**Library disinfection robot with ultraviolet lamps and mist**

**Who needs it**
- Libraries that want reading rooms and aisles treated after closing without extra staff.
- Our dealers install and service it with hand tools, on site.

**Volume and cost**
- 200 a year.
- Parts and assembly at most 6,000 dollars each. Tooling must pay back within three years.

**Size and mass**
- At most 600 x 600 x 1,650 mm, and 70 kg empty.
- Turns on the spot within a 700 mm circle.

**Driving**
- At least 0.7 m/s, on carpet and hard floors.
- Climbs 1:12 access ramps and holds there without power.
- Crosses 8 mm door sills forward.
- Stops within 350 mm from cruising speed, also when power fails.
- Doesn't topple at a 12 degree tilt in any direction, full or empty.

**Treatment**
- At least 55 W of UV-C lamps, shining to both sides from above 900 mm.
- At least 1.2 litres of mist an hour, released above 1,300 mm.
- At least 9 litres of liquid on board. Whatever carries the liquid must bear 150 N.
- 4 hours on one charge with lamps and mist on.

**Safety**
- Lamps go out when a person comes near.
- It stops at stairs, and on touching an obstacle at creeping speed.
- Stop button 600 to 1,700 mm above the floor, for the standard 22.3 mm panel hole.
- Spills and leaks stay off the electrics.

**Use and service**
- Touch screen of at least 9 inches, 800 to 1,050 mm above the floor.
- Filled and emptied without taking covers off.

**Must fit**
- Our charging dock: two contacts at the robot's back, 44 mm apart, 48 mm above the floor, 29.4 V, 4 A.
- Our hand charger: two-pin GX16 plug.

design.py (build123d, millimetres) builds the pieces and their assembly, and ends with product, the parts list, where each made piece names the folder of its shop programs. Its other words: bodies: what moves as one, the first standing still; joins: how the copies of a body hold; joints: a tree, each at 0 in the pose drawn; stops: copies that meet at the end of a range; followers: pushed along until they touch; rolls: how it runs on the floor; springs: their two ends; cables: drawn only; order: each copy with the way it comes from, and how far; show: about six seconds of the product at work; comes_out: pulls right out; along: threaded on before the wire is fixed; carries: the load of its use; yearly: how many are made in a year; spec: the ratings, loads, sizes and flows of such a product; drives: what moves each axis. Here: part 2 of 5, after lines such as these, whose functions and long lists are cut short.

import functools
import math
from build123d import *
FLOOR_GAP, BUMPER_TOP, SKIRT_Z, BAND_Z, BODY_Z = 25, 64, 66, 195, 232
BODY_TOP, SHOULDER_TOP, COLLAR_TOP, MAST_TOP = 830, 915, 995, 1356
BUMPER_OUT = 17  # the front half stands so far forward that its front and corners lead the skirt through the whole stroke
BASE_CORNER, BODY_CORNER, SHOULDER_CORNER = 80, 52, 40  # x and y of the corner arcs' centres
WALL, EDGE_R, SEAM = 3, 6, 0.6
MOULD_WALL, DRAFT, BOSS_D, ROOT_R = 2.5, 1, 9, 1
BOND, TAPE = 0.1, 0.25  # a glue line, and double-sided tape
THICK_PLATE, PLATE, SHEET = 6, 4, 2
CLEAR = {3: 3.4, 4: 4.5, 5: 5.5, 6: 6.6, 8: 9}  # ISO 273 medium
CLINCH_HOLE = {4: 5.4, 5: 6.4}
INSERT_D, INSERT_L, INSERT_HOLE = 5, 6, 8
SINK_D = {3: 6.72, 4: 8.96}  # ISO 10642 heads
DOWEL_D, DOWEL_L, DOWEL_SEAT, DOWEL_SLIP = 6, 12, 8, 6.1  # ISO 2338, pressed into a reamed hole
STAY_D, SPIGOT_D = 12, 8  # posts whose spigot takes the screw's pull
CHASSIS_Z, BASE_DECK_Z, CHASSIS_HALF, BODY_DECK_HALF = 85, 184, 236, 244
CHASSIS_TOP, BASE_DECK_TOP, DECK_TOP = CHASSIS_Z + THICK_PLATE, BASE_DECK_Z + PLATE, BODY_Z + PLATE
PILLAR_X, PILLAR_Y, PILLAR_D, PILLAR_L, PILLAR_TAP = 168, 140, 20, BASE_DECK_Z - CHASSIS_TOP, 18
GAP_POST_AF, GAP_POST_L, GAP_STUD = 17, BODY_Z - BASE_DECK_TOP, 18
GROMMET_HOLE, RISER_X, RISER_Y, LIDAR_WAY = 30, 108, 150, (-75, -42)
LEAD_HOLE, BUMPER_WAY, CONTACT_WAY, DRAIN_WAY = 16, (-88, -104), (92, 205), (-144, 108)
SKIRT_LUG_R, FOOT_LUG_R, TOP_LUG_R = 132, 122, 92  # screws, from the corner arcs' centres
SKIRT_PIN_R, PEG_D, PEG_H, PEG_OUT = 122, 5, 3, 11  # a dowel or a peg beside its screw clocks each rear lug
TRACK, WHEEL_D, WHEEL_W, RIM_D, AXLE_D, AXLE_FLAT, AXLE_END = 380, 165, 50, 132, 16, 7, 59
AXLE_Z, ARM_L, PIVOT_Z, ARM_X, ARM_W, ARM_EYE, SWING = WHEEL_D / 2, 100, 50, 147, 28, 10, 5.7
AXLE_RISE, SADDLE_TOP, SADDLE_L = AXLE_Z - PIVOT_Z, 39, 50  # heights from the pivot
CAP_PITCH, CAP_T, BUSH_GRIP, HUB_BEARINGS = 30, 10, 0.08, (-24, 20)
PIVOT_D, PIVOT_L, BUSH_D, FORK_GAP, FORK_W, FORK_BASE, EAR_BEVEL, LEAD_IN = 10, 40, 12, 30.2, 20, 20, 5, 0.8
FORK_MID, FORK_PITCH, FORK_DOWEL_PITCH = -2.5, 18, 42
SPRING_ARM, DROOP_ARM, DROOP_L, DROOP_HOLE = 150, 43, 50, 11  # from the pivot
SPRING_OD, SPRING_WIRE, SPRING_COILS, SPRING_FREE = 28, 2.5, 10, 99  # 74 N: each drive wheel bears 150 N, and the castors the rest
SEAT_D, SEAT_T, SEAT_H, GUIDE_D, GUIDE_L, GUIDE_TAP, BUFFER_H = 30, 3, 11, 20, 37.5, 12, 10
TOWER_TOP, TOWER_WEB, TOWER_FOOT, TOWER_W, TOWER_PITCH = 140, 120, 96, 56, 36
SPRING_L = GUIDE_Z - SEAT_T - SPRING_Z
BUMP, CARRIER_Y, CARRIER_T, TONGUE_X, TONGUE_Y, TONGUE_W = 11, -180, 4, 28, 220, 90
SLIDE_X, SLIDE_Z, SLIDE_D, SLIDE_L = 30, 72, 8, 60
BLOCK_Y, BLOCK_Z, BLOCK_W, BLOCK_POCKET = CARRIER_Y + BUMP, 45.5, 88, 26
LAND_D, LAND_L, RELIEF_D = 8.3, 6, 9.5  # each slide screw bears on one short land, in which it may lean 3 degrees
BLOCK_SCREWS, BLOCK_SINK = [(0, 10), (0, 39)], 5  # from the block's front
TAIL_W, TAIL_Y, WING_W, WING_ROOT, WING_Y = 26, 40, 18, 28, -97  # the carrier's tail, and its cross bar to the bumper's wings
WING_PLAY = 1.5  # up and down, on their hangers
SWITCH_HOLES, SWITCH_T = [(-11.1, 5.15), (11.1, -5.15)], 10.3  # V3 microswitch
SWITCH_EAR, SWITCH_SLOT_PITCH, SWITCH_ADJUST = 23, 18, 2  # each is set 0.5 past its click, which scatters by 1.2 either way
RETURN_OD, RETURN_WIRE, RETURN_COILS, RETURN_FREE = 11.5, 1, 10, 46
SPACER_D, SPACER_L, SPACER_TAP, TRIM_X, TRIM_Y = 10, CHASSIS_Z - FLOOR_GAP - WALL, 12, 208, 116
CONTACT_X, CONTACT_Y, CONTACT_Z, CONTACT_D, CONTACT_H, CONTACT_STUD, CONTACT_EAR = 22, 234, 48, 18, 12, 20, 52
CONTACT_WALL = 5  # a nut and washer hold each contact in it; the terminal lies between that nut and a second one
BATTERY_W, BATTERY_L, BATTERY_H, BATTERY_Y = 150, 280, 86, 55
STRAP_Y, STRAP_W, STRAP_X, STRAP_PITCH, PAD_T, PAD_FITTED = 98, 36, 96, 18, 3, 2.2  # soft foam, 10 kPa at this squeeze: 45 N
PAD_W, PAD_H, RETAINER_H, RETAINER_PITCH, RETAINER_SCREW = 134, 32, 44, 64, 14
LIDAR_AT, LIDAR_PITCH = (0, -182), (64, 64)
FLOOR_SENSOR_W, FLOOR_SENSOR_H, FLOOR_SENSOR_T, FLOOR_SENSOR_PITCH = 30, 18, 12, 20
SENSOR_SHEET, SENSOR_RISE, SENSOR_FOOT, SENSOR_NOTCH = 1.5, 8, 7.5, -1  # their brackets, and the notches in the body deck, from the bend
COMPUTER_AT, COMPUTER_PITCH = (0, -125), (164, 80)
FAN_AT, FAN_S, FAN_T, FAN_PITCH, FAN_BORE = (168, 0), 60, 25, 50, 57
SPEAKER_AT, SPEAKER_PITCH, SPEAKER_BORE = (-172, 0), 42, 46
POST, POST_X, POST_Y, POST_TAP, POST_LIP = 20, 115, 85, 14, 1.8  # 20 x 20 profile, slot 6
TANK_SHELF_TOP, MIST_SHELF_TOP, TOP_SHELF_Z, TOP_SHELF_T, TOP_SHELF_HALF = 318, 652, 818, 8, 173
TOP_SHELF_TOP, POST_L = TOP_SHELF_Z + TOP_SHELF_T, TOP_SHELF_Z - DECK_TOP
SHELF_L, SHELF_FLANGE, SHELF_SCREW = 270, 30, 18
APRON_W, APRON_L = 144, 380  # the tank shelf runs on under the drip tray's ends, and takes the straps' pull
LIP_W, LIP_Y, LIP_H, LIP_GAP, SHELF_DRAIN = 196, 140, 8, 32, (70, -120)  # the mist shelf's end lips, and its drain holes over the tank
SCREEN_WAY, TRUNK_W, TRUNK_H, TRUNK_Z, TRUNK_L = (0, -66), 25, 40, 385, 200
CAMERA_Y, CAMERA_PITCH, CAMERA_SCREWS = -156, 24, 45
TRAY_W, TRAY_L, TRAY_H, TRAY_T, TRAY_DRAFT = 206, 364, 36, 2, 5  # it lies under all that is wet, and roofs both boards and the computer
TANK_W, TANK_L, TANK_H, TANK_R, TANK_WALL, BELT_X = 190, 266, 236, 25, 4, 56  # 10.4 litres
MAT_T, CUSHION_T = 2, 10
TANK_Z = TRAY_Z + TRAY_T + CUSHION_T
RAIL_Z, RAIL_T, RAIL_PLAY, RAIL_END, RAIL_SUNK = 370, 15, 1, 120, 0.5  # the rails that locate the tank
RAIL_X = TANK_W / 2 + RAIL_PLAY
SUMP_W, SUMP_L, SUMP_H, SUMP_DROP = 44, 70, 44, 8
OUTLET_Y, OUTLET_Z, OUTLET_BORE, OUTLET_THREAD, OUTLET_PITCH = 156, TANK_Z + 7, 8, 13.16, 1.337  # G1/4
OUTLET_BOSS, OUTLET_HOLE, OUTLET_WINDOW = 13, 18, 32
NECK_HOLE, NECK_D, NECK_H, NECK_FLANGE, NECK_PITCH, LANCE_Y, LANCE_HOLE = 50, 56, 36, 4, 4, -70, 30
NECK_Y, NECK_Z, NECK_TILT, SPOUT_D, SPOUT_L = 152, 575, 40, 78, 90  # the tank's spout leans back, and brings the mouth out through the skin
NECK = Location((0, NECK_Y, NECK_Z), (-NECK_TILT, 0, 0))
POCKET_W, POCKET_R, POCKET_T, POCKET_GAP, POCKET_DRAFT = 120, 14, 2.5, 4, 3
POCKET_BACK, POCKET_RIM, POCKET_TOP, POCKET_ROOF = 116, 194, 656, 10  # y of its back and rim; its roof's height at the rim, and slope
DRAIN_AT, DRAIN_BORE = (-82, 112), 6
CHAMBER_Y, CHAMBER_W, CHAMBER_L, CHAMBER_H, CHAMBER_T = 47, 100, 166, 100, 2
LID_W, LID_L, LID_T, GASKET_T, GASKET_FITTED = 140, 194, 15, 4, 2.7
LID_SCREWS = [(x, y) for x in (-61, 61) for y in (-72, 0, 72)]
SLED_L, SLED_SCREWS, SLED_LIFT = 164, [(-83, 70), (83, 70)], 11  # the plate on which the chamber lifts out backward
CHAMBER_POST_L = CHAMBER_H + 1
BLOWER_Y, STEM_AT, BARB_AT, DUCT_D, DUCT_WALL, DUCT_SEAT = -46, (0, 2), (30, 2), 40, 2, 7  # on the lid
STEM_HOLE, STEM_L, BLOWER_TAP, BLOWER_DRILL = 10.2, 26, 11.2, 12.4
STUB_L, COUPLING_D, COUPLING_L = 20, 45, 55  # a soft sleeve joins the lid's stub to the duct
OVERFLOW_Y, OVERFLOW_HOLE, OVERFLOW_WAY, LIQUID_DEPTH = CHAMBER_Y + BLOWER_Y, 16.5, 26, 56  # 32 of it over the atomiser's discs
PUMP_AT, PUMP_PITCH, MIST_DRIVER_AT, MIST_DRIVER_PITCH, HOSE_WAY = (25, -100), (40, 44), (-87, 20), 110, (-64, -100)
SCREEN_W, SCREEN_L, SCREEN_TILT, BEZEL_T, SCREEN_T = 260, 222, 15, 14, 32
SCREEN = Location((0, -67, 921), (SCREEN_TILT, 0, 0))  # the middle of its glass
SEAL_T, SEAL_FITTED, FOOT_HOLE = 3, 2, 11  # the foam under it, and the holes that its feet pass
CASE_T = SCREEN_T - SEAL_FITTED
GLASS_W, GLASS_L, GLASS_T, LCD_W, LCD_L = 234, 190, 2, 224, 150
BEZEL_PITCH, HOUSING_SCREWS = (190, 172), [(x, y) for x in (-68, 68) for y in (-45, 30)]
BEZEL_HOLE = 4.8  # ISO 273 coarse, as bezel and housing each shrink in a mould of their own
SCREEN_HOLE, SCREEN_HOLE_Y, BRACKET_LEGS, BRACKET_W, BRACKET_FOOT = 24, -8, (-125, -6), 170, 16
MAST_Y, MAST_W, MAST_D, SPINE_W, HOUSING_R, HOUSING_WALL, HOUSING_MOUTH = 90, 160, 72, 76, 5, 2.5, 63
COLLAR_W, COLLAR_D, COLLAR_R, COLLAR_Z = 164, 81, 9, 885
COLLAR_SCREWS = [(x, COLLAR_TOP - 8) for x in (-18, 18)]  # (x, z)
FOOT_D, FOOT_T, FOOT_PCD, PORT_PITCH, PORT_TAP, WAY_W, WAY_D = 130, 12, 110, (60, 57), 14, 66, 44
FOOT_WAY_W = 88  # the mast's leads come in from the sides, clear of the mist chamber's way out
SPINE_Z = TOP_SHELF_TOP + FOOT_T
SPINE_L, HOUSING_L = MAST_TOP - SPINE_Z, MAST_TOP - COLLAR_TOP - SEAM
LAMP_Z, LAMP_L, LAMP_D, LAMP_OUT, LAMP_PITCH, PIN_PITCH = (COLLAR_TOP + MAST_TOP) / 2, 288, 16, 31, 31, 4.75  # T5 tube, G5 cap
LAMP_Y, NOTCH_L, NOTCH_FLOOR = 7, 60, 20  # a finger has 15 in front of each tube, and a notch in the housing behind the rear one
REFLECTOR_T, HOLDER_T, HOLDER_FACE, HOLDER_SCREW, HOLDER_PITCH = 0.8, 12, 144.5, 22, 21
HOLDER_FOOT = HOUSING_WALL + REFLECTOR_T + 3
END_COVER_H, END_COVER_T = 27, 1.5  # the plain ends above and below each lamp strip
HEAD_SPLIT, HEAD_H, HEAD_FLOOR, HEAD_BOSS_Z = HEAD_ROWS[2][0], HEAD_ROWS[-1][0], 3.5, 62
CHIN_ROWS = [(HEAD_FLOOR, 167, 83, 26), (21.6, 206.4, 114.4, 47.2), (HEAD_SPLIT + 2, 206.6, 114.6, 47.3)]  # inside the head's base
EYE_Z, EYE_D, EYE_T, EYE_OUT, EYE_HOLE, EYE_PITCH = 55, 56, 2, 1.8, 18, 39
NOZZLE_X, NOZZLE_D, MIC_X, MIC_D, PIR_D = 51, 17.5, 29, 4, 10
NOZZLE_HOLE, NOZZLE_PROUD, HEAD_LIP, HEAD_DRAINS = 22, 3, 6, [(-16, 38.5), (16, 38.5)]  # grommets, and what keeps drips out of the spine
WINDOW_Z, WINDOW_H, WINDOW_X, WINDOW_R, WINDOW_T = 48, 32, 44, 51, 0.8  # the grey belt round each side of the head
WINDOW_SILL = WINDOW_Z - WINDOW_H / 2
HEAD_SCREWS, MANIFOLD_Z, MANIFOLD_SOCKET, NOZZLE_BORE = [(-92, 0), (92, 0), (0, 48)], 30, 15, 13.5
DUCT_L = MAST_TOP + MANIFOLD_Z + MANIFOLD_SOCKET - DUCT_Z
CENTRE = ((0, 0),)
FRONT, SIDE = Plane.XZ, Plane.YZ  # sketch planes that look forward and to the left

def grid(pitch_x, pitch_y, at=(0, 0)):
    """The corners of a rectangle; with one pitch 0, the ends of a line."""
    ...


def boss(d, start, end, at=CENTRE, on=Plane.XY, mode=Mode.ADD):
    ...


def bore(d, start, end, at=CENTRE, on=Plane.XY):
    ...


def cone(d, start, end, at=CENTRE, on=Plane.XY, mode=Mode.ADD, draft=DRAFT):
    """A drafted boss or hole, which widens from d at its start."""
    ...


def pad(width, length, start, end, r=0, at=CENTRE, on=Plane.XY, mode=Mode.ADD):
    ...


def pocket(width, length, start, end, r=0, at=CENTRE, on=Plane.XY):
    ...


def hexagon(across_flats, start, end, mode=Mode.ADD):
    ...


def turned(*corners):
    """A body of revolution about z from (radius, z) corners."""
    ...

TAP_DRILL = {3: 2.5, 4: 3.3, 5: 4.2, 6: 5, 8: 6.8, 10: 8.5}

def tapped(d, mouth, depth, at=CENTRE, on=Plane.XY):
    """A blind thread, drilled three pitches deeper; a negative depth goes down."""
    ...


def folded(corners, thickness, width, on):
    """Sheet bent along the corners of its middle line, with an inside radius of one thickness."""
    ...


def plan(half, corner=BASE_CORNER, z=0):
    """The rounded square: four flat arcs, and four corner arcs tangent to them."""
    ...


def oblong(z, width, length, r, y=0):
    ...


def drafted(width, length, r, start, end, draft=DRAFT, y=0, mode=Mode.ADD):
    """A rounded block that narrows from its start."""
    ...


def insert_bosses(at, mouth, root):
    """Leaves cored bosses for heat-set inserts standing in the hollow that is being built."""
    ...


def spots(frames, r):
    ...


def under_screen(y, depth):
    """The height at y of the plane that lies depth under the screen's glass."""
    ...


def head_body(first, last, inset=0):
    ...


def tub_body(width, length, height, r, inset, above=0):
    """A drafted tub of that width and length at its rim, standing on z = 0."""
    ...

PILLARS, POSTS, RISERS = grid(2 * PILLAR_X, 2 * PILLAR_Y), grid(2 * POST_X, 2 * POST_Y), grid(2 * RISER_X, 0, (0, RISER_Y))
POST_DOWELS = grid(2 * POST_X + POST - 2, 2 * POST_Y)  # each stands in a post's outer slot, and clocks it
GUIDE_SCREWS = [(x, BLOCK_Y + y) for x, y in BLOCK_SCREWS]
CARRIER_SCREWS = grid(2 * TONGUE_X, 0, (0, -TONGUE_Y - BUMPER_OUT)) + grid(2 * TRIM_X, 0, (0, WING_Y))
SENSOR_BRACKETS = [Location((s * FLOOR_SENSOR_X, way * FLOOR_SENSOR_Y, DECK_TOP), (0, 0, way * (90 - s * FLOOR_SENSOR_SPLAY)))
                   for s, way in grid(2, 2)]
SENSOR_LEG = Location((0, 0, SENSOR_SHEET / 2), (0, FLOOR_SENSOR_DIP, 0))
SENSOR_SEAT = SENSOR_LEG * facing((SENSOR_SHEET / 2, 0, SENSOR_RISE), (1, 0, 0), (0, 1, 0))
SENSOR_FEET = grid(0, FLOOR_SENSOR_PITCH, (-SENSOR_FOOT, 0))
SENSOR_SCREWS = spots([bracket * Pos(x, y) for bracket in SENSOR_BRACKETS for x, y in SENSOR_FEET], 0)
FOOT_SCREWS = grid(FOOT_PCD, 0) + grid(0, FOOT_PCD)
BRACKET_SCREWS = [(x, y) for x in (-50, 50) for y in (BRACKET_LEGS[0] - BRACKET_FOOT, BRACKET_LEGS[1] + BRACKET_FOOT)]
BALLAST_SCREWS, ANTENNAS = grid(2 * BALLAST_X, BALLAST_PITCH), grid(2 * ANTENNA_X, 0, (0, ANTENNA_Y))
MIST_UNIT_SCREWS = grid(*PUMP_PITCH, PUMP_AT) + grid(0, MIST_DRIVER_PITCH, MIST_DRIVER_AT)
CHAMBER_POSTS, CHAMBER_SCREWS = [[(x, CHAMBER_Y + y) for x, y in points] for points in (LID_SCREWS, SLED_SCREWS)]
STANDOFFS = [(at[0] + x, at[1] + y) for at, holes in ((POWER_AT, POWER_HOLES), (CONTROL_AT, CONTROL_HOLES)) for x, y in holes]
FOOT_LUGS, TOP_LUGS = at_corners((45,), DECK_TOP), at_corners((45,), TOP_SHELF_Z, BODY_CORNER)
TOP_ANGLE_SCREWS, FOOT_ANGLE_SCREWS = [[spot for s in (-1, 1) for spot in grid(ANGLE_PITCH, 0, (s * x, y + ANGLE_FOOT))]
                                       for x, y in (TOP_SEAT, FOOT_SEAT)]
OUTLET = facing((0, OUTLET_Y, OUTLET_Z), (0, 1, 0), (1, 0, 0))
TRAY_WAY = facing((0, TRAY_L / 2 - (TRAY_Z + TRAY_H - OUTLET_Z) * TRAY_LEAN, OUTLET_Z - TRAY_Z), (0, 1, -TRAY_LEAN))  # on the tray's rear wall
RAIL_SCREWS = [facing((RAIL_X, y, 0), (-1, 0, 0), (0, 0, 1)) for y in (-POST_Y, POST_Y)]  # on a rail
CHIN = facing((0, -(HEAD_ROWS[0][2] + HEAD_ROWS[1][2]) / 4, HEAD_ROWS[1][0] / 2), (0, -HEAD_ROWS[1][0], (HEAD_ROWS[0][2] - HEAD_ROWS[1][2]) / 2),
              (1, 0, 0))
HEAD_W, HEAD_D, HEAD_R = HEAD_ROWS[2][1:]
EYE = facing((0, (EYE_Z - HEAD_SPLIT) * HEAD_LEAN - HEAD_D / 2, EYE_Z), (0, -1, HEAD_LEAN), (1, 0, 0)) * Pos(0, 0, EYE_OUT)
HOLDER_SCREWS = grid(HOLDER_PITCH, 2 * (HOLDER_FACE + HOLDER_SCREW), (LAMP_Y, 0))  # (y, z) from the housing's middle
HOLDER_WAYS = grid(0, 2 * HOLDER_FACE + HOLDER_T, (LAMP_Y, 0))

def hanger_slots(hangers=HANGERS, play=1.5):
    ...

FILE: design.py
def make_base_deck():
    with BuildPart() as deck:
        extrude(plan(CHASSIS_HALF), PLATE, dir=(0, 0, 1))
        bore(CLEAR[8], 0, PLATE, PILLARS)
        bore(LEAD_HOLE, 0, PLATE, [DRAIN_WAY])
        bore(GROMMET_HOLE, 0, PLATE, RISERS)
        bore(FAN_BORE, 0, PLATE, [FAN_AT, SPEAKER_AT])  # air and sound leave under the skirt
        bore(3, 0, PLATE, grid(*LIDAR_PITCH, LIDAR_AT))
    return deck.part


def make_body_deck():
    with BuildPart() as deck:
        extrude(plan(BODY_DECK_HALF), PLATE, dir=(0, 0, 1))
        for bracket in SENSOR_BRACKETS:
            pocket(50, FLOOR_SENSOR_W + 4, -DECK_TOP, PLATE - DECK_TOP, 3, [(SENSOR_NOTCH + 25, 0)], Plane(bracket))
        bore(CLEAR[8], 0, PLATE, PILLARS)
        bore(CLEAR[5], 0, PLATE, POSTS)
        bore(DOWEL_D, 0, PLATE, POST_DOWELS)
        bore(CLEAR[4], 0, PLATE, spots(FOOT_LUGS[2:], FOOT_LUG_R))
        bore(PEG_D, 0, PLATE, spots(FOOT_LUGS[2:], FOOT_LUG_R + PEG_OUT))
        bore(LEAD_HOLE, 0, PLATE, [DRAIN_WAY])
        bore(GROMMET_HOLE, 0, PLATE, RISERS + [LIDAR_WAY])
        bore(FAN_BORE, 0, PLATE, [FAN_AT])
        bore(SPEAKER_BORE, 0, PLATE, [SPEAKER_AT])
        bore(4, 0, PLATE, grid(*COMPUTER_PITCH, COMPUTER_AT) + grid(FAN_PITCH, FAN_PITCH, FAN_AT) + FOOT_ANGLE_SCREWS)
        bore(3, 0, PLATE, STANDOFFS + SENSOR_SCREWS + grid(SPEAKER_PITCH, SPEAKER_PITCH, SPEAKER_AT))
    return deck.part


def make_sensor_bracket():
    """Aims a floor sensor; +x is the way that it looks."""
    mid, top = SENSOR_SHEET / 2, (SENSOR_LEG * Pos(0, 0, SENSOR_RISE + FLOOR_SENSOR_H / 2)).position
    with BuildPart() as bracket:
        folded([(-SENSOR_FOOT - 5, mid), (0, mid), (top.X, top.Z)], SENSOR_SHEET, FLOOR_SENSOR_W, FRONT)
        bore(CLEAR[3], 0, SENSOR_SHEET, SENSOR_FEET)
        bore(CLEAR[3], -SHEET, 1, grid(FLOOR_SENSOR_PITCH, 0), Plane(SENSOR_SEAT))
    return bracket.part


def tapped_rod(d, length, thread, depth):
    with BuildPart() as rod:
        boss(d, 0, length)
        chamfer(rod.edges().filter_by(GeomType.CIRCLE), 0.5)
        tapped(thread, 0, depth)
        tapped(thread, length, -depth)
    return rod.part


def make_pillar():
    return tapped_rod(PILLAR_D, PILLAR_L, 8, PILLAR_TAP)


def make_spacer():
    return tapped_rod(SPACER_D, SPACER_L, 4, SPACER_TAP)


def stay(length, spigot):
    with BuildPart() as post:
        boss(STAY_D, 0, length)
        chamfer(post.edges().group_by(Axis.Z)[0], 0.5)
        boss(SPIGOT_D, length, length + spigot)
        chamfer(post.edges().group_by(Axis.Z)[-1], 0.5)
        tapped(4, 0, SPACER_TAP)
        tapped(4, length + spigot, -SPACER_TAP)
    return post.part


HANGER, CHAMBER_POST = (SPACER_L - WING_PLAY, WALL + 2 * WING_PLAY), (CHAMBER_POST_L, CHAMBER_T + GASKET_FITTED)
TAIL_HANGER = (SPACER_L - CARRIER_T - 0.5, CARRIER_T + 1)


def make_bumper_hanger():
    """The bumper's wing slides on its spigot, over a washer."""
    return stay(*HANGER)


def make_tail_hanger():
    """The carrier's tail slides on its spigot, 180 behind the guide's two lands: these three points alone guide the bumper."""
    return stay(*TAIL_HANGER)


def make_chamber_post():
    """The lid seats on its spigot, which sets the gasket's squeeze."""
    return stay(*CHAMBER_POST)


def stud_profile(d, length):
    """(radius, z) from a stud's tip up to its shoulder at z = 0: chamfer, thread and relief."""
    root = TAP_DRILL[d] / 2 - 0.3
    return [(root, -length), (d / 2, d / 2 - root - length), (d / 2, -3), (root, -3), (root, 0)]


def make_gap_post():
    """Stands in the lidar gap; its stud clamps the base deck on a pillar."""
    with BuildPart() as post:
        hexagon(GAP_POST_AF, 0, GAP_POST_L)
        turned((0, -GAP_STUD), *stud_profile(8, GAP_STUD), (0, 0))
        tapped(8, GAP_POST_L, -PILLAR_TAP)
    return post.part


# ---- Suspension
def make_swing_arm():
    """The pivot is the x axis, and the arm trails along y. Each arm follows the floor by itself, under its own spring."""
    tail, front, rear = SPRING_ARM + SEAT_D / 2 + 3, ARM_L - SADDLE_L / 2, ARM_L + SADDLE_L / 2
    with BuildPart() as arm:
        with BuildSketch(SIDE) as outline:
            Polygon((-ARM_EYE, -ARM_EYE), (tail, -ARM_EYE), (tail, ARM_EYE), (rear, ARM_EYE), (rear, SADDLE_TOP), (front, SADDLE_TOP),
                    (front - 15, ARM_EYE), (-ARM_EYE, ARM_EYE), align=None)
            fillet(outline.vertices().group_by(Axis.Y)[1].sort_by(Axis.X)[1:3], 8)
            fillet(outline.vertices().group_by(Axis.X)[0], ARM_EYE - 1)
            fillet(outline.vertices().group_by(Axis.X)[-1] + outline.vertices().group_by(Axis.Y)[-1], 3)
            with Locations((ARM_L, AXLE_RISE + AXLE_D / 2)):  # the axle's saddle
                SlotCenterToCenter(AXLE_D, AXLE_D, rotation=90, mode=Mode.SUBTRACT)
            Circle(BUSH_D / 2, mode=Mode.SUBTRACT)
        extrude(amount=ARM_W / 2, both=True)
        chamfer([edge for edge in arm.edges().filter_by(GeomType.CIRCLE) if abs(edge.radius - BUSH_D / 2) < 0.01], 0.4)
        tapped(6, SADDLE_TOP, -14, grid(0, CAP_PITCH, (0, ARM_L)))
        tapped(4, ARM_EYE, -12, [(0, SPRING_ARM)])
        bore(DROOP_HOLE, -ARM_EYE, ARM_EYE, [(0, DROOP_ARM)])
    return arm.part


def make_axle_cap():
    """Bears on the axle's flat, and so takes the motor's torque."""
    with BuildPart() as cap:
        pad(ARM_W, SADDLE_L - 2, -CAP_T, 0, 3)
        bore(CLEAR[6], -CAP_T, 0, grid(0, CAP_PITCH))
    return cap.part


FORK_EARS = [(-FORK_GAP / 2 - 15, -FORK_GAP / 2), (FORK_GAP / 2, PIVOT_L - FORK_GAP / 2 - 0.2)]  # the tapped one, the reamed one
FORK_RISE = CHASSIS_Z - PIVOT_Z


def make_pivot_block():
    """Its face at z = 0 lies under the chassis plate, where two dowels aim the wheel."""
    start, end, height = FORK_EARS[0][0], FORK_EARS[1][1], FORK_RISE + FORK_W / 2
    with BuildPart() as block:
        pad(end - start, FORK_W, 0, height, at=[((start + end) / 2, 0)])
        chamfer(block.edges().filter_by(Axis.X).group_by(Axis.Z)[-1], EAR_BEVEL)  # the front castor swivels past
        pocket(FORK_GAP, FORK_W, FORK_BASE, height)
        chamfer(block.edges().filter_by(Axis.Y).group_by(Axis.Z)[-1].sort_by(Axis.X)[1:3], LEAD_IN)
        for ear, d in zip(FORK_EARS, (8, PIVOT_D)):
            bore(d, *ear, [(0, FORK_RISE)], SIDE)
        chamfer(block.edges().filter_by(GeomType.CIRCLE).group_by(Axis.X)[-1], LEAD_IN / 2)
        bore(DOWEL_D, 0, DOWEL_SEAT, grid(FORK_DOWEL_PITCH, 0, (FORK_MID, 0)))
        bore(6, 0, FORK_BASE, grid(FORK_PITCH, 0, (FORK_MID, 0)))
    return block.part


def make_spring_tower():
    top, mid = TOWER_TOP - CHASSIS_TOP, THICK_PLATE / 2
    web, foot = TOWER_WEB - ARM_X, TOWER_FOOT - ARM_X
    with BuildPart() as tower:
        folded([(foot - 10, mid), (web, mid), (web, top - mid), (SEAT_D / 2, top - mid)], THICK_PLATE, TOWER_W, FRONT)
        bore(CLEAR[6], 0, top, grid(0, TOWER_PITCH, (foot, 0)) + [(0, 0)])
    return tower.part


def spigot_profile(length):
    """(radius, z) from the tip of a spring's spigot down to its flange."""
    return [(GUIDE_D / 2 - 1.5, length), (GUIDE_D / 2, length - 1.5), (GUIDE_D / 2, SEAT_T), (SEAT_D / 2, SEAT_T), (SEAT_D / 2, 0)]


def make_spring_guide():
    with BuildPart() as guide:
        turned((0, GUIDE_L), *spigot_profile(GUIDE_L), (0, 0))
        bore(TAP_DRILL[4], 0, GUIDE_L)
        bore(4, GUIDE_L - GUIDE_TAP, GUIDE_L)
        tapped(6, 0, GUIDE_TAP)
    return guide.part


def make_spring_seat():
    with BuildPart() as seat:
        turned((0, SEAT_H), *spigot_profile(SEAT_H), (0, 0))
        bore(CLEAR[4], 0, SEAT_H)
        bore(8, SEAT_H - 5, SEAT_H)
    return seat.part


def coil(outer, wire, length):
    with BuildPart() as spring:
        boss(outer, 0, length)
        bore(outer - 2 * wire, 0, length)
    return spring.part


def make_wheel_spring():
    return coil(SPRING_OD, SPRING_WIRE, SPRING_L)


# ---- Bumper slide, contacts and battery mount
def make_bumper_spring():
    return coil(RETURN_OD, RETURN_WIRE, BUMP + BLOCK_POCKET)


def make_bumper_guide():
    """Its front face, at y = 0, ends the bumper's travel."""
    height, length, rods = CHASSIS_Z - BLOCK_Z, SLIDE_L - BUMP, grid(2 * SLIDE_X, 0, (0, SLIDE_Z - BLOCK_Z))
    with BuildPart() as block:
        pad(BLOCK_W, length, 0, height, 3, [(0, length / 2)])
        bore(LAND_D, 0, -length, rods, FRONT)
        bore(RELIEF_D, -BLOCK_POCKET - LAND_L, -length, rods, FRONT)
        chamfer(block.faces().sort_by(Axis.Y)[-1].edges().filter_by(GeomType.CIRCLE), LEAD_IN / 2)
        bore(RETURN_OD + 1, 0, -BLOCK_POCKET, rods, FRONT)
        bore(CLEAR[5], 0, height, BLOCK_SCREWS)
        bore(10, 0, BLOCK_SINK, BLOCK_SCREWS)
    return block.part


def make_switch_block():
    """Holds a bumper switch level with a slide screw's tip; its slots set the point at which the switch trips."""
    with BuildPart() as block:
        with BuildSketch() as outline:
            Rectangle(36, 22)
            with Locations((-SWITCH_EAR, 0)):
                Rectangle(18, SWITCH_SLOT_PITCH + 22)
            fillet(outline.vertices(), 3)
            with Locations(*grid(0, SWITCH_SLOT_PITCH, (-SWITCH_EAR, 0))):
                SlotCenterToCenter(2 * SWITCH_ADJUST, THICK_PLATE, rotation=90, mode=Mode.SUBTRACT)
        extrude(amount=THICK_PLATE)
        bore(3, 0, THICK_PLATE, SWITCH_HOLES)
    return block.part


def make_bumper_carrier():
    """A cross that holds the bumper at its front and at both wings, with two ears turned up for the slide screws."""
    mid, rods, nose, end = CARRIER_T / 2, SLIDE_Z - FLOOR_GAP - WALL, -TONGUE_Y - BUMPER_OUT - 8, TAIL_Y + 12
    root, tip, edge = CARRIER_Y - 3 * CARRIER_T, TRIM_X + 8, WING_Y - WING_W / 2
    with BuildPart() as carrier:
        folded([(nose, mid), (CARRIER_Y - mid, mid), (CARRIER_Y - mid, rods + 10)], CARRIER_T, BLOCK_W, SIDE)
        pocket(TAIL_W + 2 * CARRIER_T, CARRIER_Y - root, 0, 2 * rods, at=[(0, (root + CARRIER_Y) / 2)])
        with BuildSketch() as cross:
            with Locations((0, (root + end) / 2)):
                Rectangle(TAIL_W, end - root)
            Polygon((-tip, edge), (tip, edge), (tip, edge + WING_W), (0, edge + WING_ROOT), (-tip, edge + WING_W), align=None)
            fillet([corner for row in cross.vertices().group_by(Axis.Y)[1:] for corner in row], 6)
        extrude(amount=CARRIER_T)
        extrude(hanger_slots([(0, TAIL_Y)], 0.4), CARRIER_T, mode=Mode.SUBTRACT)
        bore(10, 0, CARRIER_T, GUIDE_SCREWS)  # the guide's screws pass
        bore(4, 0, CARRIER_T, CARRIER_SCREWS)
        bore(6.2, -CARRIER_Y, CARRIER_T - CARRIER_Y, grid(2 * SLIDE_X, 0, (0, rods)), FRONT)
    return carrier.part


def make_contact_block():
    """An insulating box under the chassis, open to the front; the contacts seat on its back at y = 0."""
    screws = TONGUE_Y - CONTACT_Y
    with BuildPart() as block:
        pad(84, 32, 0, SPACER_L, 3, [(0, -16)])
        chamfer(block.edges().group_by(Axis.Z)[0], 2.5)
        pad(2 * CONTACT_EAR + 14, 16, SPACER_L - 6, SPACER_L, 5, [(0, screws)])
        pocket(76, 30, 10, SPACER_L, 2, [(0, -CONTACT_WALL - 15)])
        bore(CLEAR[4], 0, SPACER_L, grid(2 * CONTACT_EAR, 0, (0, screws)))
        bore(INSERT_D, 0, INSERT_HOLE, grid(2 * TONGUE_X, 0, (0, screws)))
        bore(CLEAR[5], 0, 6, grid(2 * CONTACT_X, 0, (0, CONTACT_Z - FLOOR_GAP - WALL)), FRONT)
    return block.part


CONTACT_HEAD = [(CONTACT_D / 2, 0), (CONTACT_D / 2, CONTACT_H - 1.5), (CONTACT_D / 2 - 1.5, CONTACT_H)]


def make_charging_contact():
    with BuildPart() as contact:
        turned((0, -CONTACT_STUD), *stud_profile(5, CONTACT_STUD), *CONTACT_HEAD, (0, CONTACT_H))
    return contact.part


def make_battery_tray():
    """Open behind, so that the battery slides out under its strap."""
    end, mid, ears = BATTERY_L / 2, SHEET / 2, (0, STRAP_Y - BATTERY_Y)
    with BuildPart() as tray:
        folded([(-end - mid, 24), (-end - mid, mid), (end, mid)], SHEET, BATTERY_W, SIDE)
        pad(2 * STRAP_X + 20, STRAP_W, 0, SHEET, 3, [ears])
        bore(CLEAR[5], 0, SHEET, grid(2 * STRAP_X, STRAP_PITCH, ears))
    return tray.part


def make_battery_strap():
    leg, mid, top = BATTERY_W / 2 + 0.3 + SHEET / 2, SHEET / 2, BATTERY_H + PAD_FITTED + SHEET / 2
    with BuildPart() as strap:
        folded([(-STRAP_X - 10, mid), (-leg, mid), (-leg, top), (leg, top), (leg, mid), (STRAP_X + 10, mid)], SHEET, STRAP_W, FRONT)
        bore(CLEAR[5], 0, SHEET, grid(2 * STRAP_X, STRAP_PITCH))
    return strap.part


def make_battery_retainer():
    """Presses the battery against the tray's front, through a foam pad on its face at y = 0."""
    mid = PLATE / 2
    with BuildPart() as retainer:
        folded([(mid, RETAINER_H), (mid, mid), (RETAINER_SCREW + 10, mid)], PLATE, PAD_W, SIDE)
        bore(CLEAR[5], 0, PLATE, grid(RETAINER_PITCH, 0, (0, RETAINER_SCREW)))
    return retainer.part


def make_battery_pad():
    with BuildPart() as foam:
        pad(PAD_W, PAD_H, 0, PAD_T, 2)
    return foam.part


# ---- Frame
def post_section():
    with BuildSketch() as section:
        RectangleRounded(POST, POST, 1.5)
        with PolarLocations(0, 4):
            Polygon((4, -2.7), (6.8, -5.5), (8.2, -5.5), (8.2, -3.1), (11, -3.1), (11, 3.1), (8.2, 3.1), (8.2, 5.5), (6.8, 5.5), (4, 2.7),
                    align=None, mode=Mode.SUBTRACT)
        Circle(TAP_DRILL[5] / 2, mode=Mode.SUBTRACT)
    return section.sketch


POST_HOLES = [TANK_SHELF_TOP - SHELF_SCREW, MIST_SHELF_TOP - SHEET + SHELF_SCREW]


def make_frame_post():
    with BuildPart() as post:
        extrude(post_section(), POST_L)
        bore(5, 0, POST_TAP)
        bore(5, POST_L - POST_TAP, POST_L)
        bore(CLEAR[5], -POST, POST, [(0, z - DECK_TOP) for z in POST_HOLES], SIDE)
    return post.part


def shelf(way):
    """Its top is z = 0; its flanges hang (-1) or stand (1) between the posts."""
    side, mid = POST_X - POST / 2 - SHEET / 2, -SHEET / 2
    edge, screws = [mid + way * (reach + mid) for reach in (SHELF_FLANGE, SHELF_SCREW)]
    with BuildPart() as tray:
        folded([(-side, edge), (-side, mid), (side, mid), (side, edge)], SHEET, SHELF_L, FRONT)
        bore(CLINCH_HOLE[5], -POST_X, POST_X, grid(2 * POST_Y, 0, (0, screws)), SIDE)
    return tray.part


def make_tank_shelf():
    with BuildPart() as tray:
        add(shelf(-1))
        pad(APRON_W, APRON_L, -SHEET, 0, 3)
        pocket(14, SHELF_L - 2 * DRAIN_AT[1] + 14, -SHEET, 0, 6, [(DRAIN_AT[0], SHELF_L / 2)])  # the tray's drain slides in from behind
    return tray.part


def make_mist_shelf():
    """A pan with sealant in its corners: a leak leaves by its drain holes, and runs down the tank into the drip tray."""
    mid = -SHEET / 2
    with BuildPart() as tray:
        add(shelf(1))
        folded([(-LIP_Y, LIP_H), (-LIP_Y, mid), (LIP_Y, mid), (LIP_Y, LIP_H)], SHEET, LIP_W, SIDE)
        pocket(LIP_GAP, 20, -SHEET, LIP_H, 3, [(0, LIP_Y)])  # the standpipe's foot passes
        bore(CLINCH_HOLE[4], -SHEET, 0, MIST_UNIT_SCREWS + CHAMBER_SCREWS)
        bore(LEAD_HOLE, -SHEET, 0, [HOSE_WAY, (0, OVERFLOW_Y)])
        bore(10, -SHEET, 0, grid(2 * SHELF_DRAIN[0], 0, (0, SHELF_DRAIN[1])))
    return tray.part


def make_tank_rail():
    """Screwed inside two posts. It guides the tank in from behind, and its hook stops the tank's front corner."""
    back, front, hook = POST_X - POST / 2, -TANK_L / 2, RAIL_X - TANK_R - 8
    with BuildPart() as rail:
        with BuildSketch() as outline:
            Polygon((hook, front - 12), (back, front - 12), (back, RAIL_END), (RAIL_X + 3, RAIL_END), (RAIL_X, RAIL_END - 20), (RAIL_X, front),
                    (hook, front), align=None)
            fillet(outline.vertices().sort_by_distance((RAIL_X, front, 0))[0], TANK_R)
            fillet(outline.vertices().sort_by_distance((back, front - 12, 0))[0], TANK_R)
        extrude(amount=RAIL_T / 2, both=True)
        with Locations(*RAIL_SCREWS):
            CounterSinkHole(CLEAR[4] / 2, SINK_D[4] / 2 + RAIL_SUNK, POST, 90)
    return rail.part


def mast_way(thickness, at=CENTRE):
    pocket(FOOT_WAY_W, WAY_D, 0, thickness, 6, at)
    bore(COUPLING_D + 5, 0, thickness, at)

def make_top_shelf():
    with BuildPart() as plate:
        extrude(plan(TOP_SHELF_HALF, BODY_CORNER), TOP_SHELF_T, dir=(0, 0, 1))
        mast_way(TOP_SHELF_T, [(0, MAST_Y)])
        bore(GROMMET_HOLE, 0, TOP_SHELF_T, [SCREEN_WAY])
        bore(CLEAR[5], 0, TOP_SHELF_T, POSTS)
        bore(6, 0, TOP_SHELF_T, [(x, MAST_Y + y) for x, y in FOOT_SCREWS] + ANTENNAS)
        bore(4, 0, TOP_SHELF_T, BRACKET_SCREWS + BALLAST_SCREWS + TOP_ANGLE_SCREWS + spots(TOP_LUGS[2:], TOP_LUG_R))
        bore(PEG_D, 0, TOP_SHELF_T, spots(TOP_LUGS[2:], TOP_LUG_R + PEG_OUT))
    return plate.part


def make_camera_bracket():
    """Spans the front posts, round the tank; its origin lies midway between them."""
    side, front, cut = POST_X + POST / 2 + SHEET / 2, CAMERA_Y + POST_Y + SHEET / 2, 38
    with BuildPart() as bracket:
        folded([(-side, 12), (-side, front + cut), (cut - side, front), (side - cut, front), (side, front + cut), (side, 12)], SHEET,
               CAMERA_PITCH + 20, Plane.XY)
        bore(CLEAR[4], -side - SHEET, side + SHEET, grid(0, CAMERA_PITCH), SIDE)
        bore(CLEAR[3], 0, SHEET - front, grid(CAMERA_SCREWS, 0), FRONT)
    return bracket.part


# ---- Tank and mist unit
def make_tank_mat():
    """Bears the drip tray's floor, and keeps it from sliding on the shelf."""
    with BuildPart() as mat:
        pad(TANK_W + 2, TANK_L + 2, 0, MAT_T, 20)
        pocket(60, 60, 0, MAT_T, 8, [(DRAIN_AT[0] - 20, DRAIN_AT[1] + 20)])
    return mat.part


def make_tank_cushion():
    """Bears the tank's flat floor above what the drip tray catches, and leaves room for its sump."""
    with BuildPart() as cushion:
        pad(TANK_W - 2 * TANK_R, TANK_L - 2 * TANK_R, 0, CUSHION_T, 10)
        pocket(SUMP_W + 20, SUMP_L + 20, 0, CUSHION_T, 10, [(0, OUTLET_Y - SUMP_L / 2)])
    return cushion.part


def make_drip_tray():
    with BuildPart() as tray:
        add(tub_body(TRAY_W, TRAY_L, TRAY_H, 30, 0))
        add(tub_body(TRAY_W, TRAY_L, TRAY_H, 30, TRAY_T, 1), mode=Mode.SUBTRACT)
        bore(DRAIN_BORE, 0, TRAY_T, [DRAIN_AT])
        bore(OUTLET_HOLE, -TRAY_T - 1, 1, on=Plane(TRAY_WAY))
    return tray.part


SPOUT = Plane(Pos(0, 0, -TANK_Z) * NECK)


def tank_body(inset):
    with BuildPart() as body:
        pad(TANK_W - 2 * inset, TANK_L - 2 * inset, inset, TANK_H - inset)
        fillet(body.edges(), TANK_R - inset)
        with BuildPart() as spout:
            boss(SPOUT_D - 2 * inset, -SPOUT_L, -inset, on=SPOUT)
            fillet(spout.edges().filter_by(GeomType.CIRCLE), EDGE_R - inset)
        fillet(body.edges(Select.NEW), EDGE_R + inset)
        with BuildPart() as sump:
            pad(SUMP_W - 2 * inset, SUMP_L - 2 * inset, inset - SUMP_DROP, SUMP_H - SUMP_DROP - inset, at=[(0, OUTLET_Y - SUMP_L / 2)])
            fillet(sump.edges(), EDGE_R - inset)
        fillet(body.edges(Select.NEW), WALL + inset)
    return body.part


def make_tank():
    with BuildPart() as tank:
        add(tank_body(0))
        add(tank_body(TANK_WALL), mode=Mode.SUBTRACT)
        bore(NECK_HOLE, -2 * TANK_WALL, 0, on=SPOUT)
        bore(LANCE_HOLE, TANK_H - 2 * TANK_WALL, TANK_H, [(0, LANCE_Y)])
        bore(LEAD_HOLE, TANK_H - 2 * TANK_WALL, TANK_H, [(0, OVERFLOW_Y)])
        bore(OUTLET_BORE, -2 * TANK_WALL, 0, on=Plane(Pos(0, 0, -TANK_Z) * OUTLET))
    return tank.part


def pocket_floor(y, inset):
    """The height at y of the plane that lies inset above the neck's flange."""
    tilt = math.radians(NECK_TILT)
    return NECK_Z + (NECK_Y - y) * math.tan(tilt) + (NECK_FLANGE + inset) / math.cos(tilt)


def pocket_body(inset, past=0):
    """Its z = 0 is level with the neck's foot."""
    with BuildPart() as body:
        for y in (POCKET_BACK + inset, POCKET_RIM + past):
            less = (POCKET_RIM - y) * math.tan(math.radians(POCKET_DRAFT)) + inset
            floor, roof = pocket_floor(y, inset), POCKET_TOP - (POCKET_RIM - y) * math.tan(math.radians(POCKET_ROOF)) - inset
            with BuildSketch(FRONT.offset(-y)), Locations((0, (floor + roof) / 2 - NECK_Z)):
                RectangleRounded(POCKET_W - 2 * less, roof - floor, POCKET_R - inset)
        loft(ruled=True)
        fillet(body.edges().group_by(Axis.Y)[0], EDGE_R + 2 - inset)
    return body.part


POCKET_SEAT = Plane(Pos(0, 0, -NECK_Z) * NECK).offset(NECK_FLANGE)


def make_filler_pocket():
    """A cup that is welded tight on the neck's flange and comes out with the tank. Its floor sheds spills outside the shell."""
    with BuildPart() as well:
        add(pocket_body(0))
        add(pocket_body(POCKET_T, 1), mode=Mode.SUBTRACT)
        bore(NECK_D + 0.5, -1, POCKET_T + 1, on=POCKET_SEAT)
    return well.part


def make_chamber_plate():
    """Carries the chamber on its posts; two screws in its ears hold it on the mist shelf."""
    with BuildPart() as plate:
        with BuildSketch() as outline:
            Rectangle(LID_W, SLED_L)
            with Locations(*[(math.copysign(LID_W / 2, x), y) for x, y in SLED_SCREWS]):
                Rectangle(44, SLED_L - 2 * SLED_SCREWS[0][1])
            fillet(outline.vertices(), 4)
        extrude(amount=PLATE)
        bore(OVERFLOW_WAY, 0, PLATE, [(0, BLOWER_Y)])
        bore(CLEAR[4], 0, PLATE, SLED_SCREWS)
        with Locations(*[Location((x, y, 0), (180, 0, 0)) for x, y in LID_SCREWS]):
            CounterSinkHole(CLEAR[4] / 2, SINK_D[4] / 2, PLATE, 90)
    return plate.part


def chamber_body(inset, margin):
    """The tub with a slab on its rim; the flange's underside is z = 0."""
    with BuildPart() as body:
        with Locations((0, 0, -CHAMBER_H)):
            add(tub_body(CHAMBER_W, CHAMBER_L, CHAMBER_H, 20, inset, inset + 1))
        pad(LID_W + 2 * margin, LID_L + 2 * margin, inset, inset + (10 if inset else CHAMBER_T))
        rim = body.faces().filter_by(Plane.XY).sort_by(Axis.Z)[1].inner_wires()[0]
        fillet(rim.edges(), 2 + inset)
    return body.part


def make_mist_chamber():
    with BuildPart() as tub:
        add(chamber_body(0, 0))
        add(chamber_body(CHAMBER_T, 1), mode=Mode.SUBTRACT)
        bore(SPIGOT_D + 0.5, 0, CHAMBER_T, LID_SCREWS)
        bore(OVERFLOW_HOLE, -CHAMBER_H, 0, [(0, BLOWER_Y)])
    return tub.part


def make_chamber_gasket():
    with BuildPart() as gasket:
        pad(LID_W, LID_L, 0, GASKET_T, 4)
        pocket(CHAMBER_W + 5, CHAMBER_L + 5, 0, GASKET_T, 22)
        bore(SPIGOT_D + 0.5, 0, GASKET_T, LID_SCREWS)
    return gasket.part


def make_chamber_lid():
    with BuildPart() as lid:
        pad(LID_W, LID_L, 0, LID_T, 4)
        bore(CLEAR[4], 0, LID_T, LID_SCREWS)
        bore(DUCT_D - 2 * DUCT_WALL, 0, LID_T, [(0, MAST_Y - CHAMBER_Y)])
        bore(DUCT_D + 2 * BOND, LID_T - DUCT_SEAT, LID_T, [(0, MAST_Y - CHAMBER_Y)])
        bore(FAN_BORE, 0, LID_T, [(0, BLOWER_Y)])
        for d, depth in ((4, BLOWER_TAP), (TAP_DRILL[4], BLOWER_DRILL)):  # blind, so that no mist reaches the screws
            bore(d, LID_T - depth, LID_T, grid(FAN_PITCH, FAN_PITCH, (0, BLOWER_Y)))
        bore(6, 0, LID_T, [BARB_AT])
        bore(STEM_HOLE, 0, LID_T, [STEM_AT])
    return lid.part


def duct_pipe(length):
    with BuildPart() as duct:
        boss(DUCT_D, 0, length)
        bore(DUCT_D - 2 * DUCT_WALL, 0, length)
    return duct.part


def make_mist_duct():
    return duct_pipe(DUCT_L)


def make_duct_stub():
    return duct_pipe(STUB_L)


def make_mist_manifold():
    """Carries the duct, and leads the mist to the two nozzles. It stands on the lip in the head's floor, under the dome's grommets."""
    top, nozzles = HEAD_H - MANIFOLD_Z + NOZZLE_PROUD, grid(2 * NOZZLE_X, 0)
    with BuildPart() as manifold:
        boss(DUCT_D + 5, 0, 22)
        loft([oblong(20, 50, 46, 20), oblong(46, 122, 26, 11), oblong(56, 122, 26, 11)], ruled=True)
        boss(NOZZLE_D, 54, top, nozzles)
        chamfer(manifold.edges().group_by(Axis.Z)[-1], LEAD_IN)
        boss(NOZZLE_HOLE, 54, HEAD_H - MANIFOLD_Z - WALL - 2, nozzles)
        pad(10, 7, HEAD_FLOOR + HEAD_LIP - MANIFOLD_Z, 12, 1, grid(0, DUCT_D + 8))
        loft([oblong(22, 44, 40, 18), oblong(47, 117, 22, 9), oblong(54, 117, 22, 9)], ruled=True, mode=Mode.SUBTRACT)  # condensate runs back
        bore(DUCT_D + 2 * BOND, 0, MANIFOLD_SOCKET)
        bore(DUCT_D - 2 * DUCT_WALL, 0, 23)
        bore(NOZZLE_BORE, 52, top, nozzles)
    return manifold.part


# ---- Screen
def make_screen_bracket():
    front, rear = BRACKET_LEGS
    mid, foot = SHEET / 2, BRACKET_FOOT + 8
    rise = [under_screen(y, SCREEN_T + WALL + mid) - TOP_SHELF_TOP for y in BRACKET_LEGS]
    slope = Plane(Pos(0, 0, -TOP_SHELF_TOP) * SCREEN * Pos(0, 0, -SCREEN_T - WALL))
    with BuildPart() as bracket:
        folded([(front - foot, mid), (front, mid), (front, rise[0]), (rear, rise[1]), (rear, mid), (rear + foot, mid)], SHEET, BRACKET_W, SIDE)
        bore(CLEAR[4], 0, SHEET, BRACKET_SCREWS)
        bore(CLINCH_HOLE[4], -SHEET - 1, 1, HOUSING_SCREWS, slope)
        bore(SCREEN_HOLE + 6, -SHEET - 1, 1, [(0, SCREEN_HOLE_Y)], slope)
    return bracket.part


def make_screen_gasket():
    with BuildPart() as gasket:
        pad(BRACKET_W, 104, 0, SEAL_T, 8, [(0, SCREEN_HOLE_Y)])
        bore(FOOT_HOLE, 0, SEAL_T, HOUSING_SCREWS)
        bore(SCREEN_HOLE, 0, SEAL_T, [(0, SCREEN_HOLE_Y)])
    return gasket.part


def housing_body():
    with BuildPart() as body:
        loft([oblong(-CASE_T, 246, 184, 8, 14), oblong(-BEZEL_T - 2, SCREEN_W - 2.2, SCREEN_L - 2.2, 8),
              oblong(-BEZEL_T, SCREEN_W - 2, SCREEN_L - 2, 8.1)], ruled=True)
        cone(BOSS_D, -SCREEN_T - WALL, -CASE_T, HOUSING_SCREWS)  # feet, which pass foam and shoulder and seat on the bracket
    return body.part


def make_screen_housing():
    """The glass's face is z = 0."""
    with BuildPart() as hollow:
        loft([oblong(WALL - CASE_T, 243, 182, 6, 12.5), oblong(-BEZEL_T, SCREEN_W - 6.5, SCREEN_L - 7, 6)], ruled=True)
        fillet(edges().group_by(Axis.Z)[0], ROOT_R)
    with BuildPart() as housing:
        add(housing_body())
        with BuildPart(mode=Mode.SUBTRACT):
            pad(SCREEN_W, SCREEN_L, -CASE_T, -BEZEL_T)
            insert_bosses(grid(*BEZEL_PITCH), -BEZEL_T, -CASE_T)
            add(hollow.part, mode=Mode.INTERSECT)
        bore(CLEAR[4], -SCREEN_T - WALL, -BEZEL_T, HOUSING_SCREWS)
        bore(SCREEN_HOLE, -CASE_T, -BEZEL_T, [(0, SCREEN_HOLE_Y)])
    return housing.part


def bezel_body():
    with BuildPart() as body:
        drafted(SCREEN_W, SCREEN_L, 9, -BEZEL_T, 0)
        fillet(body.edges().group_by(Axis.Z)[-1], 2.5)
        pocket(GLASS_W + 2, GLASS_L + 2, -GLASS_T, 0, 4)
        cone(8.5, MOULD_WALL - BEZEL_T, 0, grid(*BEZEL_PITCH), mode=Mode.SUBTRACT)  # the screws lie under the glass's border
    return body.part


def make_screen_bezel():
    wall = MOULD_WALL
    with BuildPart() as bezel:
        add(bezel_body())
        with BuildPart(mode=Mode.SUBTRACT):
            drafted(SCREEN_W - 2 * wall, SCREEN_L - 2 * wall, 9 - wall, -BEZEL_T, -wall)
            fillet(edges().group_by(Axis.Z)[-1], ROOT_R)
            pocket(GLASS_W + 6, GLASS_L + 6, -GLASS_T - wall, 0, 6)
            cone(12, -BEZEL_T, 0, grid(*BEZEL_PITCH), mode=Mode.SUBTRACT)
        pocket(LCD_W + 1, LCD_L + 1, -BEZEL_T, 0, 1)
        bore(BEZEL_HOLE, -BEZEL_T, 0, grid(*BEZEL_PITCH))
    return bezel.part


# ---- Mast and head
def make_mast_foot():
    with BuildPart() as foot:
        boss(FOOT_D, 0, FOOT_T)
        mast_way(FOOT_T)
        bore(CLEAR[6], 0, FOOT_T, FOOT_SCREWS)
        bore(CLEAR[5], 0, FOOT_T, grid(*PORT_PITCH))
        bore(10, 0, 6, grid(*PORT_PITCH))
    return foot.part


def spine_section():
    with BuildSketch() as section:
        RectangleRounded(SPINE_W, MAST_D, 1.5)
        with BuildSketch(mode=Mode.SUBTRACT) as hollow:
            Rectangle(SPINE_W - 9, MAST_D - 6)
            with GridLocations(*PORT_PITCH, 2, 2):
                Rectangle(10, 10, mode=Mode.SUBTRACT)
            fillet(hollow.vertices(), 2)
        with GridLocations(*PORT_PITCH, 2, 2):  # screw ports
            Circle(TAP_DRILL[5] / 2, mode=Mode.SUBTRACT)
    return section.sketch


def make_mast_spine():
    lamps = Plane(Pos(0, 0, LAMP_Z - SPINE_Z) * SIDE.location)
    with BuildPart() as spine:
        extrude(spine_section(), SPINE_L)
        bore(5, 0, PORT_TAP, grid(*PORT_PITCH))
        bore(5, SPINE_L - PORT_TAP, SPINE_L, grid(*PORT_PITCH))
        bore(3, -SPINE_W, SPINE_W, HOLDER_SCREWS, lamps)
        bore(10, -SPINE_W, SPINE_W, HOLDER_WAYS, lamps)
        bore(3, 0, -MAST_D, [(x, z - SPINE_Z) for x, z in COLLAR_SCREWS], FRONT)
    return spine.part


def collar_body():
    with BuildPart() as body:
        drafted(COLLAR_W, COLLAR_D, COLLAR_R, 0, COLLAR_TOP - COLLAR_Z)
        fillet(body.edges().group_by(Axis.Z)[-1], 1)
    return body.part


def collar_moulding():
    height, wall = COLLAR_TOP - COLLAR_Z, MOULD_WALL
    with BuildPart() as collar:
        add(collar_body())
        with BuildPart(mode=Mode.SUBTRACT):
            drafted(COLLAR_W - 2 * wall, COLLAR_D - 2 * wall + 0.3, COLLAR_R - wall, 0, height, y=-0.2)  # its back lies on the spine
            pocket(MAST_W, COLLAR_D, height - wall, height, at=grid(MAST_W + SPINE_W + SEAM, 0))
    return collar.part


def make_mast_collar():
    with BuildPart() as collar:
        add(collar_moulding())
        bore(CLEAR[3], 0, -COLLAR_D, [(x, z - COLLAR_Z) for x, z in COLLAR_SCREWS], FRONT)
    return collar.part


def housing_section():
    reach = (MAST_W - SPINE_W) / 2
    with BuildSketch() as section:
        Rectangle(reach, MAST_D, align=(Align.MIN, Align.CENTER))
        fillet(section.vertices().group_by(Axis.X)[-1], HOUSING_R)
        with BuildSketch(mode=Mode.SUBTRACT) as hollow:
            with Locations((reach / 2, 0)):
                Rectangle(reach - 2 * HOUSING_WALL, MAST_D - 2 * HOUSING_WALL)
            fillet(hollow.vertices().group_by(Axis.X)[-1], HOUSING_R - HOUSING_WALL)
            fillet(hollow.vertices().group_by(Axis.X)[0], 1)
            with Locations((reach, 0)):
                Rectangle(4 * HOUSING_WALL, HOUSING_MOUTH)
        fillet(section.vertices().group_by(Axis.X)[0], 1)
    return section.sketch


def finger_notch():
    with BuildSketch(FRONT) as notch:
        with Locations((NOTCH_FLOOR + 18, 0)):
            RectangleRounded(36, NOTCH_L, 10)
    return notch.sketch.face()


def make_lamp_housing():
    with BuildPart() as housing:
        extrude(housing_section(), HOUSING_L / 2, both=True)
        bore(CLEAR[3], 0, HOUSING_WALL, HOLDER_SCREWS, SIDE)
        bore(10, 0, HOUSING_WALL, HOLDER_WAYS, SIDE)
        extrude(finger_notch(), MAST_D / 2, dir=(0, 1, 0), mode=Mode.SUBTRACT)
    return housing.part


def make_reflector():
    with BuildPart() as reflector:
        folded([(26, -32), (REFLECTOR_T / 2, -23), (REFLECTOR_T / 2, 31.5), (NOTCH_FLOOR - HOUSING_WALL, 32.5)], REFLECTOR_T, HOUSING_L - 4,
               Plane.XY)
        bore(CLEAR[3], 0, REFLECTOR_T, HOLDER_SCREWS, SIDE)
        bore(10, 0, REFLECTOR_T, HOLDER_WAYS, SIDE)
    return reflector.part


def make_lamp_cover():
    """Closes the housing's mouth over a holder's leads. It stands on the holder's foot, at z = 0, under the same two screws."""
    face, screws = (MAST_W - SPINE_W) / 2 - HOLDER_FOOT, grid(HOLDER_PITCH, 0, (LAMP_Y, 0))
    with BuildPart() as cover:
        pad(HOUSING_MOUTH - SEAM, END_COVER_H, face - END_COVER_T, face, 1)
        boss(BOSS_D, 0, face, screws)
        bore(CLEAR[3], 0, face, screws)
        bore(6, END_COVER_T, face, screws)
    return cover.part


def chin_body():
    with BuildPart() as body:
        add(head_body(0, 2))
        pad(HEAD_W - 6.6, HEAD_D - 6.6, HEAD_SPLIT, HEAD_SPLIT + 2, HEAD_R - 3.3)  # a lip that centres the dome
        cone(12.5, HEAD_BOSS_Z, HEAD_SPLIT, HEAD_SCREWS)
        cone(8.5, HEAD_BOSS_Z - WALL, 0, HEAD_SCREWS, mode=Mode.SUBTRACT)
    return body.part


def chin_moulding():
    with BuildPart() as base:
        add(chin_body())
        with BuildPart(mode=Mode.SUBTRACT):
            loft([oblong(*row) for row in CHIN_ROWS], ruled=True)
            fillet(edges().group_by(Axis.Z)[0], ROOT_R)
            cone(12.5, HEAD_BOSS_Z, 0, HEAD_SCREWS, mode=Mode.SUBTRACT)
            drafted(WAY_W + 4.5, WAY_D + 4.5, 14, 0, HEAD_FLOOR + HEAD_LIP, mode=Mode.SUBTRACT)
        drafted(WAY_W, WAY_D, 12, 0, HEAD_FLOOR + HEAD_LIP, -DRAFT, mode=Mode.SUBTRACT)
        bore(4, 0, HEAD_FLOOR, HEAD_DRAINS)  # they open behind the mast
        bore(CLEAR[5], 0, HEAD_FLOOR, grid(*PORT_PITCH))
        bore(CLEAR[4], HEAD_SPLIT, HEAD_BOSS_Z, HEAD_SCREWS)
    return base.part


def make_head_base():
    with BuildPart() as base:
        add(chin_moulding())
        bore(PIR_D + 2 * BOND, -4, 1, on=Plane(CHIN))
        bore(MIC_D + 2 * BOND, -4, 1, grid(2 * MIC_X, 0), Plane(CHIN))
    return base.part


def head_belt(out):
    """Width, depth and corner radius of the head, so far out from the floor of the windows' rebates."""
    less = HEAD_R - WINDOW_R - out
    return HEAD_W - 2 * less, HEAD_D - 2 * less, HEAD_R - less


def dome_body():
    sill = WINDOW_SILL - SEAM / 2
    with BuildPart() as body:
        add(head_body(2, 5))
        fillet(body.edges().group_by(Axis.Z)[-1], 8)
        cone(EYE_D + 4, 0, -22, on=Plane(EYE), draft=2.5)
        cone(EYE_D + 0.4, -EYE_T, 0, on=Plane(EYE), mode=Mode.SUBTRACT, draft=2.5)
        split(bisect_by=Plane.XY.offset(HEAD_SPLIT))
        with BuildPart(mode=Mode.SUBTRACT):  # the windows' rebates run out upward, so that the dome leaves its mould
            pad(HEAD_W, HEAD_W, sill, HEAD_H, at=grid(HEAD_W + 2 * (WINDOW_X - SEAM), 0))
            drafted(*head_belt(0), sill, HEAD_H, DRAFT / 2, mode=Mode.SUBTRACT)
    return body.part


def dome_moulding():
    with BuildPart() as hollow:
        with Locations((0, 0, -WALL / 2)):
            add(head_body(2, 5, WALL))
        split(bisect_by=Plane.XY.offset(HEAD_H - WALL), keep=Keep.BOTTOM)
        fillet(edges().group_by(Axis.Z)[-1], 5)
        cone(EYE_D - 1, -EYE_OUT - WALL - 0.04, -26, on=Plane(EYE), draft=2.5)
    with BuildPart() as dome:
        add(dome_body())
        with BuildPart(mode=Mode.SUBTRACT):
            pad(HEAD_W, HEAD_D, 0, HEAD_H)
            insert_bosses(HEAD_SCREWS, HEAD_BOSS_Z, HEAD_H)
            add(hollow.part, mode=Mode.INTERSECT)
        bore(NOZZLE_HOLE, HEAD_H - WALL - 1, HEAD_H, grid(2 * NOZZLE_X, 0))
    return dome.part
